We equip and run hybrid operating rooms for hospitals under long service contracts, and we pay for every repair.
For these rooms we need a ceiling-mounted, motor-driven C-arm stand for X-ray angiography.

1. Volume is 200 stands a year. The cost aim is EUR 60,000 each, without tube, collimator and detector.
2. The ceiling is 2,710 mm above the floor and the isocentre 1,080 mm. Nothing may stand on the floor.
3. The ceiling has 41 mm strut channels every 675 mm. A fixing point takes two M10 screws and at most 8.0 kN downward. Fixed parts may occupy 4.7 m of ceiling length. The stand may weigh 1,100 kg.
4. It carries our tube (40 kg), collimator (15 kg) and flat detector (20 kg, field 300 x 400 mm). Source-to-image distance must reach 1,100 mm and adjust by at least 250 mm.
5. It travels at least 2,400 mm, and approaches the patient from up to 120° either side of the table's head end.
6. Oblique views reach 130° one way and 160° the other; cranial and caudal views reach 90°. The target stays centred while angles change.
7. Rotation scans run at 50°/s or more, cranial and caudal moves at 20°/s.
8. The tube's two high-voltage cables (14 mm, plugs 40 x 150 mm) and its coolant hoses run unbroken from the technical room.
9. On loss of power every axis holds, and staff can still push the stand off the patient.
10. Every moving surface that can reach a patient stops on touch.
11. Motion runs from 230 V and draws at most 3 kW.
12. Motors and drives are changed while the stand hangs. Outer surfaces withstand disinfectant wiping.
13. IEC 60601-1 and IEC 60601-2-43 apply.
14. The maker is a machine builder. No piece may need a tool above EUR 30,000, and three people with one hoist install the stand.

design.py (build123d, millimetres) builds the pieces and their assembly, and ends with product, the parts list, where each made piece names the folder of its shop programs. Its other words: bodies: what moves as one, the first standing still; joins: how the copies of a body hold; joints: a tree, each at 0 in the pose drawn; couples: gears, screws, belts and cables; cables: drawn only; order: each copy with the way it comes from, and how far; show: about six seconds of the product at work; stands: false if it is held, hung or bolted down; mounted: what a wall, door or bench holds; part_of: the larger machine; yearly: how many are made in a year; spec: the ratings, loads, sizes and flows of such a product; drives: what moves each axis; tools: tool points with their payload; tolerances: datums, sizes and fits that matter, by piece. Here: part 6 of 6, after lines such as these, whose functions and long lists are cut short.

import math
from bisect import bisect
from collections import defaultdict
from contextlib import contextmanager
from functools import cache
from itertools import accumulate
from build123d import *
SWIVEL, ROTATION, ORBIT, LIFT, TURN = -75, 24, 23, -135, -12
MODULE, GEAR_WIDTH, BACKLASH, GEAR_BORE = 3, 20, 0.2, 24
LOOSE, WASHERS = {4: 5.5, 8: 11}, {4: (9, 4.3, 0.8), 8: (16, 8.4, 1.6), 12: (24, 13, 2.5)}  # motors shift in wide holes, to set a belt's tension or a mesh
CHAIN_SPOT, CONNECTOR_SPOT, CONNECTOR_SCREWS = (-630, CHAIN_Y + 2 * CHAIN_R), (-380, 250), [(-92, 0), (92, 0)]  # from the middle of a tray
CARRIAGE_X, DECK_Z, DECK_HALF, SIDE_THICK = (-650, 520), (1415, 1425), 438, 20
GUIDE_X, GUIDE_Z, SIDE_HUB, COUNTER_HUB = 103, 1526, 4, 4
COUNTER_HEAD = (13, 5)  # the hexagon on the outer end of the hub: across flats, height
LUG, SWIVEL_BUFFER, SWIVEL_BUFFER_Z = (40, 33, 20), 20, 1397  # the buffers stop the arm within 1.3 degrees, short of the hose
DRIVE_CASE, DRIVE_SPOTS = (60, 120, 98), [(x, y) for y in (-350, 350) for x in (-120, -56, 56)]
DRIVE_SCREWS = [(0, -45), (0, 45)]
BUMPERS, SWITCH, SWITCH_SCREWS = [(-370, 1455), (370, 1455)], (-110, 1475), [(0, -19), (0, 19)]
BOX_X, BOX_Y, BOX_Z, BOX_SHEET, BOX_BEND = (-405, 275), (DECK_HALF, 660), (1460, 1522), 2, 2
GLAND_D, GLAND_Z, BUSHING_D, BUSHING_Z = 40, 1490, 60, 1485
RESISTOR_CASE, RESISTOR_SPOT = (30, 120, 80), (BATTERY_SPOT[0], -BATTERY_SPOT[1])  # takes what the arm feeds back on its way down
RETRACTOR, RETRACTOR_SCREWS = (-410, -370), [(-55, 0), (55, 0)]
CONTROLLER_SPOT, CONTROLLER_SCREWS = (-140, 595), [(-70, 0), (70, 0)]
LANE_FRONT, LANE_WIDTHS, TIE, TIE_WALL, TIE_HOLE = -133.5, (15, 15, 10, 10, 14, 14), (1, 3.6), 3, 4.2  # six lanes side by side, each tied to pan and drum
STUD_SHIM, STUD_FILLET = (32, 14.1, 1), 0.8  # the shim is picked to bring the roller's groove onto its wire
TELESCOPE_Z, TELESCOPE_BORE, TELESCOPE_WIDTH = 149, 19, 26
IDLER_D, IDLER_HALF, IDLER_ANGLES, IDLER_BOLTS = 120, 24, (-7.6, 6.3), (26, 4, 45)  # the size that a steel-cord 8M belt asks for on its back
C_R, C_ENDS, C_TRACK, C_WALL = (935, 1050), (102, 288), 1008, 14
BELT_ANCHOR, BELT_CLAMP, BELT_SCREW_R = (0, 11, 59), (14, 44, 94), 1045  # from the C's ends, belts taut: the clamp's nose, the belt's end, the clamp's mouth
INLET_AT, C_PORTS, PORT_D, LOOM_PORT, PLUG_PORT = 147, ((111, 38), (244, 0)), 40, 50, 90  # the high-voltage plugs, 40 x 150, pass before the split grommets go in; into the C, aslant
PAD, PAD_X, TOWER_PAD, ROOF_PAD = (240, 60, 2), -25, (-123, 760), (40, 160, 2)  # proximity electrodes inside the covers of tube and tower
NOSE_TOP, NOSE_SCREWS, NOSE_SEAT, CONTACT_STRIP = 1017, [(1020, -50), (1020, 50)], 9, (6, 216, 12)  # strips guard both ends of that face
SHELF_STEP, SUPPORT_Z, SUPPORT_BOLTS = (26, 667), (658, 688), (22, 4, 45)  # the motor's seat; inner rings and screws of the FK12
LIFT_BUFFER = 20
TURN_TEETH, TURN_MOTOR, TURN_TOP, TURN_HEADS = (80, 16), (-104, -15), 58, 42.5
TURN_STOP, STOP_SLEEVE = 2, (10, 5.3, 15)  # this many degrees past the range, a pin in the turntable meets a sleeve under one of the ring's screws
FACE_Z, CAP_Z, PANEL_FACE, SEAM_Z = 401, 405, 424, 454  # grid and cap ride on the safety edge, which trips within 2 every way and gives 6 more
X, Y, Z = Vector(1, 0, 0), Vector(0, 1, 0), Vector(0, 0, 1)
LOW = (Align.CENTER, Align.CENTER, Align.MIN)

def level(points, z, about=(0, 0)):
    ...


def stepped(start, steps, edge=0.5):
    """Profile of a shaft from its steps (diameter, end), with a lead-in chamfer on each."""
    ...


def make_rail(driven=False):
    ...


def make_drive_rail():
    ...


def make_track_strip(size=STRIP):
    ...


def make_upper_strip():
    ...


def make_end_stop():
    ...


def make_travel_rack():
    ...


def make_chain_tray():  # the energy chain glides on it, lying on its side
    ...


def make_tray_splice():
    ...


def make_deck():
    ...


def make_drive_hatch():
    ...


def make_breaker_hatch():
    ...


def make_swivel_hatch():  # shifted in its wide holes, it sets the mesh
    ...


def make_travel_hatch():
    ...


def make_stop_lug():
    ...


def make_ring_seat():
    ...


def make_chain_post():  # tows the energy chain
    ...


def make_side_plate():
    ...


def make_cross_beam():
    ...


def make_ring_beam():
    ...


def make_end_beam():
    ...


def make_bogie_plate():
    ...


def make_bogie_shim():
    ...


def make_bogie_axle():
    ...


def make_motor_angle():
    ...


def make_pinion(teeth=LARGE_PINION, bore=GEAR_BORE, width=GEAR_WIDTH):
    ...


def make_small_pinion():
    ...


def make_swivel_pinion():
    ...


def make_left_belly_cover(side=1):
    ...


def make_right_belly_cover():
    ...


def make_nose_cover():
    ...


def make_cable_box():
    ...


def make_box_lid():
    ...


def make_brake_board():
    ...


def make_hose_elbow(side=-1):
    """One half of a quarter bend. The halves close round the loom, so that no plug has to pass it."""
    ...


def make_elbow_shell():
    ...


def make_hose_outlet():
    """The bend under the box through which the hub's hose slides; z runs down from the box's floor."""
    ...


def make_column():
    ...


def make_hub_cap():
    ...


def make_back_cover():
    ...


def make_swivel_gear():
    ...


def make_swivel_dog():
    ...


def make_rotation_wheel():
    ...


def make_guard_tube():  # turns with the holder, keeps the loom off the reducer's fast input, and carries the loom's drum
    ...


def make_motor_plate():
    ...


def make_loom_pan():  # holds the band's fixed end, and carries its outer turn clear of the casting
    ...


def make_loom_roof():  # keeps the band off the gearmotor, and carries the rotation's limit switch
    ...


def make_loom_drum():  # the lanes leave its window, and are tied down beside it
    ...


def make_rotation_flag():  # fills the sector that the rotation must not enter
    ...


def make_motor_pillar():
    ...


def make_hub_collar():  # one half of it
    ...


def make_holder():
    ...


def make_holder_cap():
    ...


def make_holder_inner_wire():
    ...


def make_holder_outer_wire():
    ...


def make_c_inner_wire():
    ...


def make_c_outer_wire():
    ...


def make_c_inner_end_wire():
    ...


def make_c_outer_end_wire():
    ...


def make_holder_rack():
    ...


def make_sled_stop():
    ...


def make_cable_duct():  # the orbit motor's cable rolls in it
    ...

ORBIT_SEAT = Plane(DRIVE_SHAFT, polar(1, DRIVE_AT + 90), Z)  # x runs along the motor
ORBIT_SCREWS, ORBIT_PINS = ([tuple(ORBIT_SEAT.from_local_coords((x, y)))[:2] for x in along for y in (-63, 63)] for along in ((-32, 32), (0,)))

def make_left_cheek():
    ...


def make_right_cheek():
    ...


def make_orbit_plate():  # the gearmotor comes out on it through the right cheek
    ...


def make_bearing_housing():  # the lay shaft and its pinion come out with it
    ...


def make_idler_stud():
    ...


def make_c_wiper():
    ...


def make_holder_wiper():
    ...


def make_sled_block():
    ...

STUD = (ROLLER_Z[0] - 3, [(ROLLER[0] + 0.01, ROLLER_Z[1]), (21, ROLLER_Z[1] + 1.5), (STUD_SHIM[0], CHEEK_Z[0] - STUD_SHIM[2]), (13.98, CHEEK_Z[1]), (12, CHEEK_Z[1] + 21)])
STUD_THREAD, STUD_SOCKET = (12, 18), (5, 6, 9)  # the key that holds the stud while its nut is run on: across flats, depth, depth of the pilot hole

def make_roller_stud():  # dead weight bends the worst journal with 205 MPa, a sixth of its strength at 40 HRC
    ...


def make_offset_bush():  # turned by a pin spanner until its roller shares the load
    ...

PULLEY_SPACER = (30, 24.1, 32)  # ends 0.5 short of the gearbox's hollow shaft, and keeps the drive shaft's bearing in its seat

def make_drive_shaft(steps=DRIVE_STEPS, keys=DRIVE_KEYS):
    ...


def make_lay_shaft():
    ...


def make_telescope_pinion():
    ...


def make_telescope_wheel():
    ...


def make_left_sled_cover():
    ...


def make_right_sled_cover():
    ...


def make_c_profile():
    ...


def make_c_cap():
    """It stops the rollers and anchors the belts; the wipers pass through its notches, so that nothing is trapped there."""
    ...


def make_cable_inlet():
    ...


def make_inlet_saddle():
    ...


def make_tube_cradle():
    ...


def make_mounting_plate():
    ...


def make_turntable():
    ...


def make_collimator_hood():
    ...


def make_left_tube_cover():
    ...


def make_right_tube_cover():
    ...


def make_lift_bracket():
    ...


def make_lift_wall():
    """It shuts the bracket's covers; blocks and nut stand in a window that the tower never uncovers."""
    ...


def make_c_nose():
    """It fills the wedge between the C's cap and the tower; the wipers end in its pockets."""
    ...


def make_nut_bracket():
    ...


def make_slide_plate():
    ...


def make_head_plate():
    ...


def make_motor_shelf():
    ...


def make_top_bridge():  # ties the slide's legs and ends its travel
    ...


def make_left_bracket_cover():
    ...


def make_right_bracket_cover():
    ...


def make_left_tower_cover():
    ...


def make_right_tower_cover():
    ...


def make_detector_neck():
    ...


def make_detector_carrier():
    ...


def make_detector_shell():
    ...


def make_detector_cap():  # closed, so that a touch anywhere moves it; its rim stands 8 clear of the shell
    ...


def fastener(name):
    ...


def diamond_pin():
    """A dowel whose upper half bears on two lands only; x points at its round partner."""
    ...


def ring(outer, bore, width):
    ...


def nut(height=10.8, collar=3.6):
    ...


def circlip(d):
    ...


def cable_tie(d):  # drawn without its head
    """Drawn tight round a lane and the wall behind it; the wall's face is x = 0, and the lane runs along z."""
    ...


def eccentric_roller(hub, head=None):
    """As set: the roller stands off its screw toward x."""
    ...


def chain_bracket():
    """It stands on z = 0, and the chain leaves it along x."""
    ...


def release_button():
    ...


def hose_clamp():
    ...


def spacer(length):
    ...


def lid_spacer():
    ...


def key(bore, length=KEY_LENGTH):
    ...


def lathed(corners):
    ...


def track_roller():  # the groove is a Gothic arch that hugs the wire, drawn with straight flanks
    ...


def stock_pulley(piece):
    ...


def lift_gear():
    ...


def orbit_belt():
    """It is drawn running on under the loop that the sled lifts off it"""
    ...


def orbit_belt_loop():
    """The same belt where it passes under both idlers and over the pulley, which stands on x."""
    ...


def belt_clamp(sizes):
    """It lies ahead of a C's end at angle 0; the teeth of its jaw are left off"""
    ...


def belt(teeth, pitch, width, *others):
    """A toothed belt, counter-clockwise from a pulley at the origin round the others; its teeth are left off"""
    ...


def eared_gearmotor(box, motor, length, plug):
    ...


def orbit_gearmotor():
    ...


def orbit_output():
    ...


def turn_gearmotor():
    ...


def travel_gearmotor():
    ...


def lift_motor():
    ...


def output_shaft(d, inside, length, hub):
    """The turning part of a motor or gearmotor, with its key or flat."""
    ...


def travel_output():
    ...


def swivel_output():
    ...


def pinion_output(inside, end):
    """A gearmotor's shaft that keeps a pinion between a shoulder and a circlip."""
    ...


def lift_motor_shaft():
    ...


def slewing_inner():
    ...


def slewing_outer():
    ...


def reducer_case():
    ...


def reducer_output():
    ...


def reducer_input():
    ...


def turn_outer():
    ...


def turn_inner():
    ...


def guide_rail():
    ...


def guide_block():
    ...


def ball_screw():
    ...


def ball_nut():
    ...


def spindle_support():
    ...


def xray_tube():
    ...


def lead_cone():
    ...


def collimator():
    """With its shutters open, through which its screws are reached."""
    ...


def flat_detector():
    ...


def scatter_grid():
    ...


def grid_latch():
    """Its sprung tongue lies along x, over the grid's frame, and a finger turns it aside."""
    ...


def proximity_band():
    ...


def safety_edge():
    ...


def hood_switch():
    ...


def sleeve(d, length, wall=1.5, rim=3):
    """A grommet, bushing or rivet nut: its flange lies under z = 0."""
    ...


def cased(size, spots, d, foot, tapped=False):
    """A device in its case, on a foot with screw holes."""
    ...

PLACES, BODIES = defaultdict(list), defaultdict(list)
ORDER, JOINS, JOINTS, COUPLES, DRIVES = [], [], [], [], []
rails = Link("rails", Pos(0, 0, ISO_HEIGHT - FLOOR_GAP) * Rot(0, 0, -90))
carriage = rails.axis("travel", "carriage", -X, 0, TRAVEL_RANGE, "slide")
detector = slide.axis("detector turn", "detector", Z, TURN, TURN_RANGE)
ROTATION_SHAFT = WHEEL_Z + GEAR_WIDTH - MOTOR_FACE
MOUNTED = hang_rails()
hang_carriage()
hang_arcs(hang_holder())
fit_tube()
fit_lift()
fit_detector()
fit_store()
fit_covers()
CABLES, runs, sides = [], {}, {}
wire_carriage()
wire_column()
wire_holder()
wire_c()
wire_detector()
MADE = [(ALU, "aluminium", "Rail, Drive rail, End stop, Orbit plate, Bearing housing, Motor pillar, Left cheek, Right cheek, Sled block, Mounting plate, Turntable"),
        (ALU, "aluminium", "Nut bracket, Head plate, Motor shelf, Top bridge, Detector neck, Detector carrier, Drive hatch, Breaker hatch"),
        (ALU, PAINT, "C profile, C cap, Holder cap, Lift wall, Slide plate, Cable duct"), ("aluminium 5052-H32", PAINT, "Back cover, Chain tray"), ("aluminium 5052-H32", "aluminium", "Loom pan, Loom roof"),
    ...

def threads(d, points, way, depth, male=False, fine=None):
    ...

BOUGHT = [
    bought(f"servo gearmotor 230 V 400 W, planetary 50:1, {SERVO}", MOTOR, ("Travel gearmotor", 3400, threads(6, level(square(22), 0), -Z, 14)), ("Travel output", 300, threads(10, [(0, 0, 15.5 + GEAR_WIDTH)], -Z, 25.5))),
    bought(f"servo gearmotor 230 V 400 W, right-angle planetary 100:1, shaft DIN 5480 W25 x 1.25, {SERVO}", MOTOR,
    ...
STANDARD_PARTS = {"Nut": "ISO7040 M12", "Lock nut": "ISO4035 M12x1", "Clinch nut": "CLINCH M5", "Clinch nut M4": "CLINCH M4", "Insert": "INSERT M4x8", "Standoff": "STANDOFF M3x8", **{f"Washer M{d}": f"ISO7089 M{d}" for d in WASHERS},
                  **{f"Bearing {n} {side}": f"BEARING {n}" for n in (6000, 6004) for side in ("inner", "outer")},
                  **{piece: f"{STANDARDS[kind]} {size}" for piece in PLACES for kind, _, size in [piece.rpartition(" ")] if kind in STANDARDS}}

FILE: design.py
PIECES = {**{piece: {"folder": piece.lower().replace(" ", "_"), "material": material, "finish": finish} for material, finish, names in MADE for piece in names.split(", ")},
          **{piece: entry for unit in BOUGHT for piece, entry in unit.items()},
          **{piece: {"bought": name, "finish": "zinc steel"} for piece, name in STANDARD_PARTS.items()},
          **{f"Cable tie {d}": {"bought": f"cable tie {TIE[1]} x 140, drawn tight round {d}", "finish": "black plastic", "material": "PA6", "grams": 0.6, "flexible": True} for d in LANE_WIDTHS},
          "Ceiling screw M10x35": {"bought": "ISO4762 M10x35", "hosted": True}}
PIECES["Roller stud"]["threads"] = threads(12, [(0, 0, STUD[1][-1][1])], -Z, STUD_THREAD[1], True)
ORBIT_PIN_HOLES = {"Right cheek": level(ORBIT_PINS, -5), "Orbit plate": [ORBIT_SEAT.to_local_coords(p) for p in level(ORBIT_PINS, 5)]}  # any plate goes onto any cheek's two dowels


def copies(piece, shape):
    return [place * shape for place in PLACES[piece]]


if __name__ == "__main__":
    assembly = Compound(children=[
        *copies("Drive rail", make_drive_rail()),  # Drive rail
        *copies("Rail", make_rail()),  # Rail
        *copies("Track strip", make_track_strip()),  # Track strip
        *copies("Upper strip", make_upper_strip()),  # Upper strip
        *copies("Travel rack", make_travel_rack()),  # Travel rack
        *copies("Chain tray", make_chain_tray()),  # Chain tray
        *copies("Tray splice", make_tray_splice()),  # Tray splice
        *copies("Deck", make_deck()),  # Deck
        *copies("Ring seat", make_ring_seat()),  # Ring seat
        *copies("Chain post", make_chain_post()),  # Chain post
        *copies("Stop lug", make_stop_lug()),  # Stop lug
        *copies("Cross beam", make_cross_beam()),  # Cross beam
        *copies("Ring beam", make_ring_beam()),  # Ring beam
        *copies("End beam", make_end_beam()),  # End beam
        *copies("Side plate", make_side_plate()),  # Side plate
        *copies("Bogie plate", make_bogie_plate()),  # Bogie plate
        *copies("Bogie shim", make_bogie_shim()),  # Bogie shim
        *copies("Bogie axle", make_bogie_axle()),  # Bogie axle
        *copies("Cable box", make_cable_box()),  # Cable box
        *copies("Brake board", make_brake_board()),  # Brake board
        *copies("Box lid", make_box_lid()),  # Box lid
        *copies("End stop", make_end_stop()),  # End stop
        *copies("Motor angle", make_motor_angle()),  # Motor angle
        *copies("Travel hatch", make_travel_hatch()),  # Travel hatch
        *copies("Swivel hatch", make_swivel_hatch()),  # Swivel hatch
        *copies("Drive hatch", make_drive_hatch()),  # Drive hatch
        *copies("Breaker hatch", make_breaker_hatch()),  # Breaker hatch
        *copies("Pinion", make_pinion()),  # Pinion
        *copies("Small pinion", make_small_pinion()),  # Small pinion
        *copies("Swivel pinion", make_swivel_pinion()),  # Swivel pinion
        *copies("Column", make_column()),  # Column
        *copies("Swivel gear", make_swivel_gear()),  # Swivel gear
        *copies("Swivel dog", make_swivel_dog()),  # Swivel dog
        *copies("Rotation wheel", make_rotation_wheel()),  # Rotation wheel
        *copies("Guard tube", make_guard_tube()),  # Guard tube
        *copies("Motor pillar", make_motor_pillar()),  # Motor pillar
        *copies("Motor plate", make_motor_plate()),  # Motor plate
        *copies("Loom pan", make_loom_pan()),  # Loom pan
        *copies("Loom roof", make_loom_roof()),  # Loom roof
        *copies("Loom drum", make_loom_drum()),  # Loom drum
        *copies("Rotation flag", make_rotation_flag()),  # Rotation flag
        *copies("Holder", make_holder()),  # Holder
        *copies("Holder inner wire", make_holder_inner_wire()),  # Holder inner wire
        *copies("Holder outer wire", make_holder_outer_wire()),  # Holder outer wire
        *copies("Holder rack", make_holder_rack()),  # Holder rack
        *copies("Sled stop", make_sled_stop()),  # Sled stop
        *copies("Cable duct", make_cable_duct()),  # Cable duct
        *copies("Right cheek", make_right_cheek()),  # Right cheek
        *copies("Offset bush", make_offset_bush()),  # Offset bush
        *copies("Roller stud", make_roller_stud()),  # Roller stud
        *copies("Sled block", make_sled_block()),  # Sled block
        *copies("Orbit plate", make_orbit_plate()),  # Orbit plate
        *copies("Bearing housing", make_bearing_housing()),  # Bearing housing
        *copies("Idler stud", make_idler_stud()),  # Idler stud
        *copies("C wiper", make_c_wiper()),  # C wiper
        *copies("Holder wiper", make_holder_wiper()),  # Holder wiper
        *copies("C profile", make_c_profile()),  # C profile
        *copies("C inner wire", make_c_inner_wire()),  # C inner wire
        *copies("C outer wire", make_c_outer_wire()),  # C outer wire
        *copies("C inner end wire", make_c_inner_end_wire()),  # C inner end wire
        *copies("C outer end wire", make_c_outer_end_wire()),  # C outer end wire
        *copies("Drive shaft", make_drive_shaft()),  # Drive shaft
        *copies("Lay shaft", make_lay_shaft()),  # Lay shaft
        *copies("Telescope pinion", make_telescope_pinion()),  # Telescope pinion
        *copies("Telescope wheel", make_telescope_wheel()),  # Telescope wheel
        *copies("Left cheek", make_left_cheek()),  # Left cheek
        *copies("C cap", make_c_cap()),  # C cap
        *copies("Holder cap", make_holder_cap()),  # Holder cap
        *copies("Tube cradle", make_tube_cradle()),  # Tube cradle
        *copies("Mounting plate", make_mounting_plate()),  # Mounting plate
        *copies("Turntable", make_turntable()),  # Turntable
        *copies("Lift bracket", make_lift_bracket()),  # Lift bracket
        *copies("Nut bracket", make_nut_bracket()),  # Nut bracket
        *copies("Lift wall", make_lift_wall()),  # Lift wall
        *copies("C nose", make_c_nose()),  # C nose
        *copies("Head plate", make_head_plate()),  # Head plate
        *copies("Slide plate", make_slide_plate()),  # Slide plate
        *copies("Motor shelf", make_motor_shelf()),  # Motor shelf
        *copies("Top bridge", make_top_bridge()),  # Top bridge
        *copies("Detector carrier", make_detector_carrier()),  # Detector carrier
        *copies("Detector shell", make_detector_shell()),  # Detector shell
        *copies("Detector neck", make_detector_neck()),  # Detector neck
        *copies("Detector cap", make_detector_cap()),  # Detector cap
        *copies("Hub collar", make_hub_collar()),  # Hub collar
        *copies("Collimator hood", make_collimator_hood()),  # Collimator hood
        *copies("Left tube cover", make_left_tube_cover()),  # Left tube cover
        *copies("Left bracket cover", make_left_bracket_cover()),  # Left bracket cover
        *copies("Left tower cover", make_left_tower_cover()),  # Left tower cover
        *copies("Left sled cover", make_left_sled_cover()),  # Left sled cover
        *copies("Right tube cover", make_right_tube_cover()),  # Right tube cover
        *copies("Right bracket cover", make_right_bracket_cover()),  # Right bracket cover
        *copies("Right tower cover", make_right_tower_cover()),  # Right tower cover
        *copies("Right sled cover", make_right_sled_cover()),  # Right sled cover
        *copies("Cable inlet", make_cable_inlet()),  # Cable inlet
        *copies("Inlet saddle", make_inlet_saddle()),  # Inlet saddle
        *copies("Hose elbow", make_hose_elbow()),  # Hose elbow
        *copies("Elbow shell", make_elbow_shell()),  # Elbow shell
        *copies("Back cover", make_back_cover()),  # Back cover
        *copies("Hub cap", make_hub_cap()),  # Hub cap
        *copies("Left belly cover", make_left_belly_cover()),  # Left belly cover
        *copies("Right belly cover", make_right_belly_cover()),  # Right belly cover
        *copies("Nose cover", make_nose_cover()),  # Nose cover
        *copies("Hose outlet", make_hose_outlet()),  # Hose outlet
        *copies("Connector box", cased((160, 100, 50), CONNECTOR_SCREWS, 5, 8, tapped=True)),  # Connector box
        *copies("Chain bracket", chain_bracket()),  # Chain bracket
        *copies("Earth stud", lathed(stepped(-8, [(5, 0), (12, 8), (9, 12)]))),  # Earth stud
        *copies("Rivet nut", sleeve(11, 16, rim=2)),  # Rivet nut
        *copies("Buffer", lathed(stepped(-13, [(8, 0), (30, 25)], 1))),  # Buffer
        *copies("Swivel buffer", lathed(stepped(-13, [(8, 0), (30, SWIVEL_BUFFER)], 1))),  # Swivel buffer
        *copies("Limit switch", cased((18, 26, 16), SWITCH_SCREWS, 4, 4)),  # Limit switch
        *copies("Gap sensor", cased((18, 26, 16), SWITCH_SCREWS, 4, 4)),  # Gap sensor
        *copies("Bogie roller", ring(62, 25, 15)),  # Bogie roller
        *copies("Circlip 25", circlip(25)),  # Circlip 25
        *copies("Side roller", eccentric_roller(SIDE_HUB)),  # Side roller
        *copies("Counter roller", eccentric_roller(COUNTER_HUB, COUNTER_HEAD)),  # Counter roller
        *copies("Servo drive", cased(DRIVE_CASE, DRIVE_SCREWS, 5, 12, tapped=True)),  # Servo drive
        *copies("Power supply", cased(DRIVE_CASE, DRIVE_SCREWS, 5, 12, tapped=True)),  # Power supply
        *copies("Breaker box", cased((160, 110, 95), CONNECTOR_SCREWS, 5, 3)),  # Breaker box
        *copies("Release battery", cased(DRIVE_CASE, DRIVE_SCREWS, 5, 12, tapped=True)),  # Release battery
        *copies("Braking resistor", cased(RESISTOR_CASE, DRIVE_SCREWS, 5, 12, tapped=True)),  # Braking resistor
        *copies("Release button", release_button()),  # Release button
        *copies("Hose clamp", hose_clamp()),  # Hose clamp
        *copies("Hose retractor", cased((90, 80, 50), RETRACTOR_SCREWS, 5, 3)),  # Hose retractor
        *copies("Loom grommet", sleeve(LOOM_PORT, C_WALL, 5)),  # Loom grommet
        *copies("Plug grommet", sleeve(PLUG_PORT, C_WALL, 25, 2)),  # Plug grommet
        *copies("Hose bushing", sleeve(BUSHING_D, SIDE_THICK)),  # Hose bushing
        *copies("Standoff", ring(4.2, 3, 8)),  # Standoff
        *copies("Insert", lathed([(2, -8), (2.5, -8), (2.5, 0), (2, 0)])),  # Insert
        *copies("Clinch nut", lathed([(2.5, -0.9), (3.2, -0.9), (3.2, 0), (4.35, 0), (4.35, 2), (2.5, 2)])),  # Clinch nut
        *copies("Clinch nut M4", lathed([(2, -0.9), (2.7, -0.9), (2.7, 0), (3.95, 0), (3.95, 2), (2, 2)])),  # Clinch nut M4
        *copies("Grommet", sleeve(GLAND_D, SIDE_THICK + BOX_SHEET)),  # Grommet
        *copies("Motion controller", cased((124, 100, 40), CONTROLLER_SCREWS, 5, 9, tapped=True)),  # Motion controller
        *copies("Lid spacer", lid_spacer()),  # Lid spacer
        *copies("Travel gearmotor", travel_gearmotor()),  # Travel gearmotor
        *copies("Travel output", travel_output()),  # Travel output
        *copies("End washer", ring(30, 10.5, 2.5)),  # End washer
        *copies("Swivel gearmotor", eared_gearmotor(90, 62, 190, -Z)),  # Swivel gearmotor
        *copies("Swivel output", swivel_output()),  # Swivel output
        *copies("Circlip 24", circlip(24)),  # Circlip 24
        *copies("Washer M8", ring(*WASHERS[8])),  # Washer M8
        *copies("Washer M12", ring(*WASHERS[12])),  # Washer M12
        *copies("Slewing ring inner", slewing_inner()),  # Slewing ring inner
        *copies("Slewing ring outer", slewing_outer()),  # Slewing ring outer
        *copies("Reducer case", reducer_case()),  # Reducer case
        *copies("Reducer output", reducer_output()),  # Reducer output
        *copies("Reducer input", reducer_input()),  # Reducer input
        *copies("Spacer 15", spacer(15)),  # Spacer 15
        *copies("Rotation gearmotor", eared_gearmotor(100, 98, 205, -Y)),  # Rotation gearmotor
        *copies("Rotation output", pinion_output(50, ROTATION_SHAFT)),  # Rotation output
        *copies("Circlip 75", circlip(75)),  # Circlip 75
        *copies("Cable tie 10", cable_tie(10)),  # Cable tie 10
        *copies("Cable tie 14", cable_tie(14)),  # Cable tie 14
        *copies("Cable tie 15", cable_tie(15)),  # Cable tie 15
        *copies("Nut", nut()),  # Nut
        *copies("Track roller", track_roller()),  # Track roller
        *copies("Circlip 15", circlip(15)),  # Circlip 15
        *copies("Stud shim", ring(*STUD_SHIM)),  # Stud shim
        *copies("Orbit gearmotor", orbit_gearmotor()),  # Orbit gearmotor
        *copies("Orbit output", orbit_output()),  # Orbit output
        *copies("Key 8x7x56", key(GEAR_BORE, 56)),  # Key 8x7x56
        *copies("Key 8x7x40", key(GEAR_BORE, 40)),  # Key 8x7x40
        *copies("Key 8x7x18", key(GEAR_BORE)),  # Key 8x7x18
        *copies("Bearing 6004 outer", ring(42, 27.06, 12)),  # Bearing 6004 outer
        *copies("Bearing 6004 inner", ring(27, 20, 12)),  # Bearing 6004 inner
        *copies("Key 6x6x22", key(TELESCOPE_BORE, 22)),  # Key 6x6x22
        *copies("Orbit pulley", stock_pulley("Orbit pulley")),  # Orbit pulley
        *copies("Gear spacer", ring(25, 20.1, 12)),  # Gear spacer
        *copies("Pulley spacer", ring(*PULLEY_SPACER)),  # Pulley spacer
        *copies("Stop sleeve", ring(*STOP_SLEEVE)),  # Stop sleeve
        *copies("Gear washer", ring(25, 6.4, 2)),  # Gear washer
        *copies("Belt idler", ring(IDLER_D, 25, 2 * IDLER_HALF)),  # Belt idler
        *copies("Orbit belt", orbit_belt()),  # Orbit belt
        *copies("Orbit belt loop", orbit_belt_loop()),  # Orbit belt loop
        *copies("Belt clamp", belt_clamp(BELT_CLAMP)),  # Belt clamp
        *copies("Belt anchor", belt_clamp(BELT_ANCHOR)),  # Belt anchor
        *copies("Turn ring outer", turn_outer()),  # Turn ring outer
        *copies("Turn ring inner", turn_inner()),  # Turn ring inner
        *copies("Turn gearmotor", turn_gearmotor()),  # Turn gearmotor
        *copies("Turn output", output_shaft(10, 20, 16, 14)),  # Turn output
        *copies("Washer M4", ring(*WASHERS[4])),  # Washer M4
        *copies("Small pulley", stock_pulley("Small pulley")),  # Small pulley
        *copies("Turn belt", belt(TURN_TEETH, 5, 10, TURN_MOTOR)),  # Turn belt
        *copies("X-ray tube", xray_tube()),  # X-ray tube
        *copies("Collimator", collimator()),  # Collimator
        *copies("Lead cone", lead_cone()),  # Lead cone
        *copies("Hood switch", hood_switch()),  # Hood switch
        *copies("Proximity pad", Box(*PAD, align=LOW)),  # Proximity pad
        *copies("Roof pad", Box(*ROOF_PAD, align=LOW)),  # Roof pad
        *copies("Proximity band", proximity_band()),  # Proximity band
        *copies("Contact strip", Box(*CONTACT_STRIP, align=LOW)),  # Contact strip
        *copies("Lift buffer", lathed(stepped(-10, [(5, 0), (12, LIFT_BUFFER)]))),  # Lift buffer
        *copies("Guide block", guide_block()),  # Guide block
        *copies("Spindle support", spindle_support()),  # Spindle support
        *copies("Spindle support inner", ring(18, 12, SUPPORT_Z[1] - SUPPORT_Z[0])),  # Spindle support inner
        *copies("Lift motor", lift_motor()),  # Lift motor
        *copies("Lift motor shaft", lift_motor_shaft()),  # Lift motor shaft
        *copies("Ball screw", ball_screw()),  # Ball screw
        *copies("Ball nut", ball_nut()),  # Ball nut
        *copies("Lock nut", nut(6, 0)),  # Lock nut
        *copies("Lift gear", lift_gear()),  # Lift gear
        *copies("Circlip 10", circlip(10)),  # Circlip 10
        *copies("Guide rail", guide_rail()),  # Guide rail
        *copies("Bearing 6000 outer", ring(26, 15.16, 8)),  # Bearing 6000 outer
        *copies("Bearing 6000 inner", ring(15.1, 10, 8)),  # Bearing 6000 inner
        *copies("Flat detector", flat_detector()),  # Flat detector
        *copies("Safety edge", safety_edge()),  # Safety edge
        *copies("Scatter grid", scatter_grid()),  # Scatter grid
        *copies("Grid latch", grid_latch()),  # Grid latch
        *copies("Spacer 40", spacer(40)),  # Spacer 40
        *copies("Spacer 30", spacer(30)),  # Spacer 30
        *copies("Spacer 20", spacer(20)),  # Spacer 20
        *copies("Spacer 60", spacer(60)),  # Spacer 60
        *copies("Spacer 50", spacer(50)),  # Spacer 50
        *copies("Spacer 45", spacer(45)),  # Spacer 45
        *copies("Ceiling screw M10x35", fastener("Screw M10x35")),  # Ceiling screw M10x35
        *copies("Screw M6x30", fastener("Screw M6x30")),  # Screw M6x30
        *copies("Screw M6x12", fastener("Screw M6x12")),  # Screw M6x12
        *copies("Screw M4x12", fastener("Screw M4x12")),  # Screw M4x12
        *copies("Screw M4x10", fastener("Screw M4x10")),  # Screw M4x10
        *copies("Screw M12x35", fastener("Screw M12x35")),  # Screw M12x35
        *copies("Screw M5x12", fastener("Screw M5x12")),  # Screw M5x12
        *copies("Screw M3x6", fastener("Screw M3x6")),  # Screw M3x6
        *copies("Button screw M5x12", fastener("Button screw M5x12")),  # Button screw M5x12
        *copies("Screw M10x25", fastener("Screw M10x25")),  # Screw M10x25
        *copies("Screw M6x16", fastener("Screw M6x16")),  # Screw M6x16
        *copies("Button screw M10x20", fastener("Button screw M10x20")),  # Button screw M10x20
        *copies("Screw M8x16", fastener("Screw M8x16")),  # Screw M8x16
        *copies("Screw M8x20", fastener("Screw M8x20")),  # Screw M8x20
        *copies("Dowel 10x24", fastener("Dowel 10x24")),  # Dowel 10x24
        *copies("Dowel 6x10", fastener("Dowel 6x10")),  # Dowel 6x10
        *copies("Dowel 6x35", fastener("Dowel 6x35")),  # Dowel 6x35

        *copies("Diamond pin", diamond_pin()),  # Diamond pin
        *copies("Screw M12x60", fastener("Screw M12x60")),  # Screw M12x60
        *copies("Screw M8x35", fastener("Screw M8x35")),  # Screw M8x35
        *copies("Screw M12x50", fastener("Screw M12x50")),  # Screw M12x50
        *copies("Screw M6x35", fastener("Screw M6x35")),  # Screw M6x35
        *copies("Button screw M5x10", fastener("Button screw M5x10")),  # Button screw M5x10
        *copies("Button screw M6x16", fastener("Button screw M6x16")),  # Button screw M6x16
        *copies("Dowel 16x45", fastener("Dowel 16x45")),  # Dowel 16x45
        *copies("Sunk screw M8x80", fastener("Sunk screw M8x80")),  # Sunk screw M8x80
        *copies("Set screw M4x5", fastener("Set screw M4x5")),  # Set screw M4x5
        *copies("Screw M10x40", fastener("Screw M10x40")),  # Screw M10x40
        *copies("Screw M8x25", fastener("Screw M8x25")),  # Screw M8x25
        *copies("Sunk screw M6x20", fastener("Sunk screw M6x20")),  # Sunk screw M6x20
        *copies("Screw M8x60", fastener("Screw M8x60")),  # Screw M8x60
        *copies("Sunk screw M5x20", fastener("Sunk screw M5x20")),  # Sunk screw M5x20
        *copies("Button screw M5x16", fastener("Button screw M5x16")),  # Button screw M5x16
        *copies("Sunk screw M8x30", fastener("Sunk screw M8x30")),  # Sunk screw M8x30
        *copies("Screw M5x35", fastener("Screw M5x35")),  # Screw M5x35
        *copies("Screw M5x50", fastener("Screw M5x50")),  # Screw M5x50
        *copies("Screw M5x30", fastener("Screw M5x30")),  # Screw M5x30
        *copies("Screw M8x30", fastener("Screw M8x30")),  # Screw M8x30
        *copies("Screw M6x20", fastener("Screw M6x20")),  # Screw M6x20
        *copies("Screw M4x16", fastener("Screw M4x16")),  # Screw M4x16
        *copies("Screw M4x20", fastener("Screw M4x20")),  # Screw M4x20
        *copies("Sunk screw M6x25", fastener("Sunk screw M6x25")),  # Sunk screw M6x25
        *copies("Screw M4x40", fastener("Screw M4x40")),  # Screw M4x40
        *copies("Screw M5x20", fastener("Screw M5x20")),  # Screw M5x20
        *copies("Sunk screw M6x50", fastener("Sunk screw M6x50")),  # Sunk screw M6x50
        *copies("Button screw M5x8", fastener("Button screw M5x8")),  # Button screw M5x8
        *copies("Sunk screw M4x8", fastener("Sunk screw M4x8")),  # Sunk screw M4x8
        *copies("Sunk screw M10x45", fastener("Sunk screw M10x45")),  # Sunk screw M10x45
        *copies("Button screw M5x20", fastener("Button screw M5x20")),  # Button screw M5x20
        *copies("Screw M12x55", fastener("Screw M12x55")),  # Screw M12x55
        *copies("Screw M3x8", fastener("Screw M3x8")),  # Screw M3x8
        *copies("Sunk screw M5x16", fastener("Sunk screw M5x16")),  # Sunk screw M5x16
        *copies("Sunk screw M3x8", fastener("Sunk screw M3x8")),  # Sunk screw M3x8
    ])

product = {
    "name": "Ceiling-mounted C-arm angiography stand", "yearly": 200,
    "pieces": PIECES, "bodies": BODIES, "joins": JOINS, "joints": JOINTS, "couples": COUPLES, "drives": DRIVES, "order": ORDER,
    # Generator, cooler, battery supply and system cabinet stand in the technical room. Mains and control lines end at the connector box on the chain's tray;
    #   the high-voltage cables and the coolant hoses run unbroken from there to the tube.
    # 230 V, 25 A: battery supply (6 kVA) > cabinet's contactor and RCD > "supply" (3 x 4 mm2) > two 16 A breakers > "mains" > five servo drives (10 A, 30 A peak) and the power supply.
    # Earth: its own wires to studs on both rails, deck, column, holder and tube plate; sled and slide by the earth core of their motors' cables.
    # 24 V, 15 A, current-limited: power supply > "24 V" > both brake boards (3 A fuse each), the release battery's charger and the controller, which feeds the turn motors.
    #   Collimator (2 A) and detector (3 A) have 24 V from the cabinet. Coolant: cooler > "coolant in" > tube > "coolant out" > cooler.
    # 2 x 62.5 kV, 1 A pulsed: generator > "anode", "cathode" > tube. Anode starter and the tube's temperature switch: "stator".
    # Travel (2.8 A), swivel (2.8 A), rotation (9 A), orbit (4.4 A), lift (2.8 A): each has its servo drive, and a hybrid cable
    #   of its name for motor, encoder and brake. The turn motors (2 A) have their drivers built in, on the controller's bus.
    # The rotation, orbit and lift drives share their DC link, which runs with "mains": above 390 V, the lift drive's chopper > "resistor" (two cores) > braking resistor.
    # Brakes (24 V, 0.8 A at most): one switch each on the brake boards > "brake" > drive > hybrid cable; the sixth frees both turn motors through the controller.
    # Hand release, with or without mains: button on the column > "hand release" > the release unit, whose relay puts the travel and swivel brakes on its battery.
    # Commands: the table's joysticks > system cabinet > connector box > "field bus" > motion controller > "signal" > drives.
    # Limit switches and gap sensors: "signal" > travel and swivel drives, "rotation limit" > rotation drive; a trip stops the axis and drops its brake. Field bus and torque-off lines run with "mains".
    # Contact strips > "lift guard" > tower's pads > detector's band > safety edge > "detector guard" > safety monitor. Tube's pads and hood switches: "tube guard" > safety monitor.
    #   The pads and the band see a person at 100. With 50 ms of delay, travel stops in 28, swivel in 18, orbit in 30, and a scan in 80 at the tower's top;
    #   nearer than that, every axis is held to 50 mm/s and stops within the contact guards' 6. The lift stops within 4.5 from full speed.
    # Stop buttons at the table: "stop loop" > safety monitor > "signal" > both boards. The brakes drop within 25 ms, the drives' torque and the contactor 0.3 s later.
    "cables": CABLES,
    "tools": [{"on": "Flat detector-1", "at": detector.point((0, 0, FACE_Z)), "payload_kg": 2}],  # drape and accessories; the imaging chain itself is drawn
    "stands": False, "mounted": MOUNTED, "part_of": "ceiling substructure of an operating room",
    "tolerances": {piece: {"features": [{"at": [round(v, 2) for v in p], "size": "H7", "position": 0.02} for p in points]} for piece, points in ORBIT_PIN_HOLES.items()},
    "spec": {"grams": 904000, "volts": 230, "watts": 3000},
    "show": [{"move": {"swivel": -90 - SWIVEL, "rotation": -ROTATION, "orbit": -ORBIT, "lift": -LIFT, "detector turn": -TURN, "collimator turn": -TURN}, "seconds": 1},
             {"move": {"travel": 900, "swivel": -SWIVEL, "detector turn": -90 - TURN, "collimator turn": -90 - TURN}, "seconds": 1.5},
             {"move": {"orbit": -50 - ORBIT, "lift": -220 - LIFT}, "seconds": 1.2},
             {"move": {"travel": -500, "swivel": -90 - SWIVEL, "orbit": -ORBIT, "lift": 0, "rotation": -100 - ROTATION, "detector turn": 0, "collimator turn": 0}, "seconds": 1.5},
             {"move": {"rotation": 100 - ROTATION}, "seconds": 2, "steady": True},
             {"move": {"travel": 0, "swivel": 0, "rotation": 0, "orbit": 0}, "seconds": 1}],
}
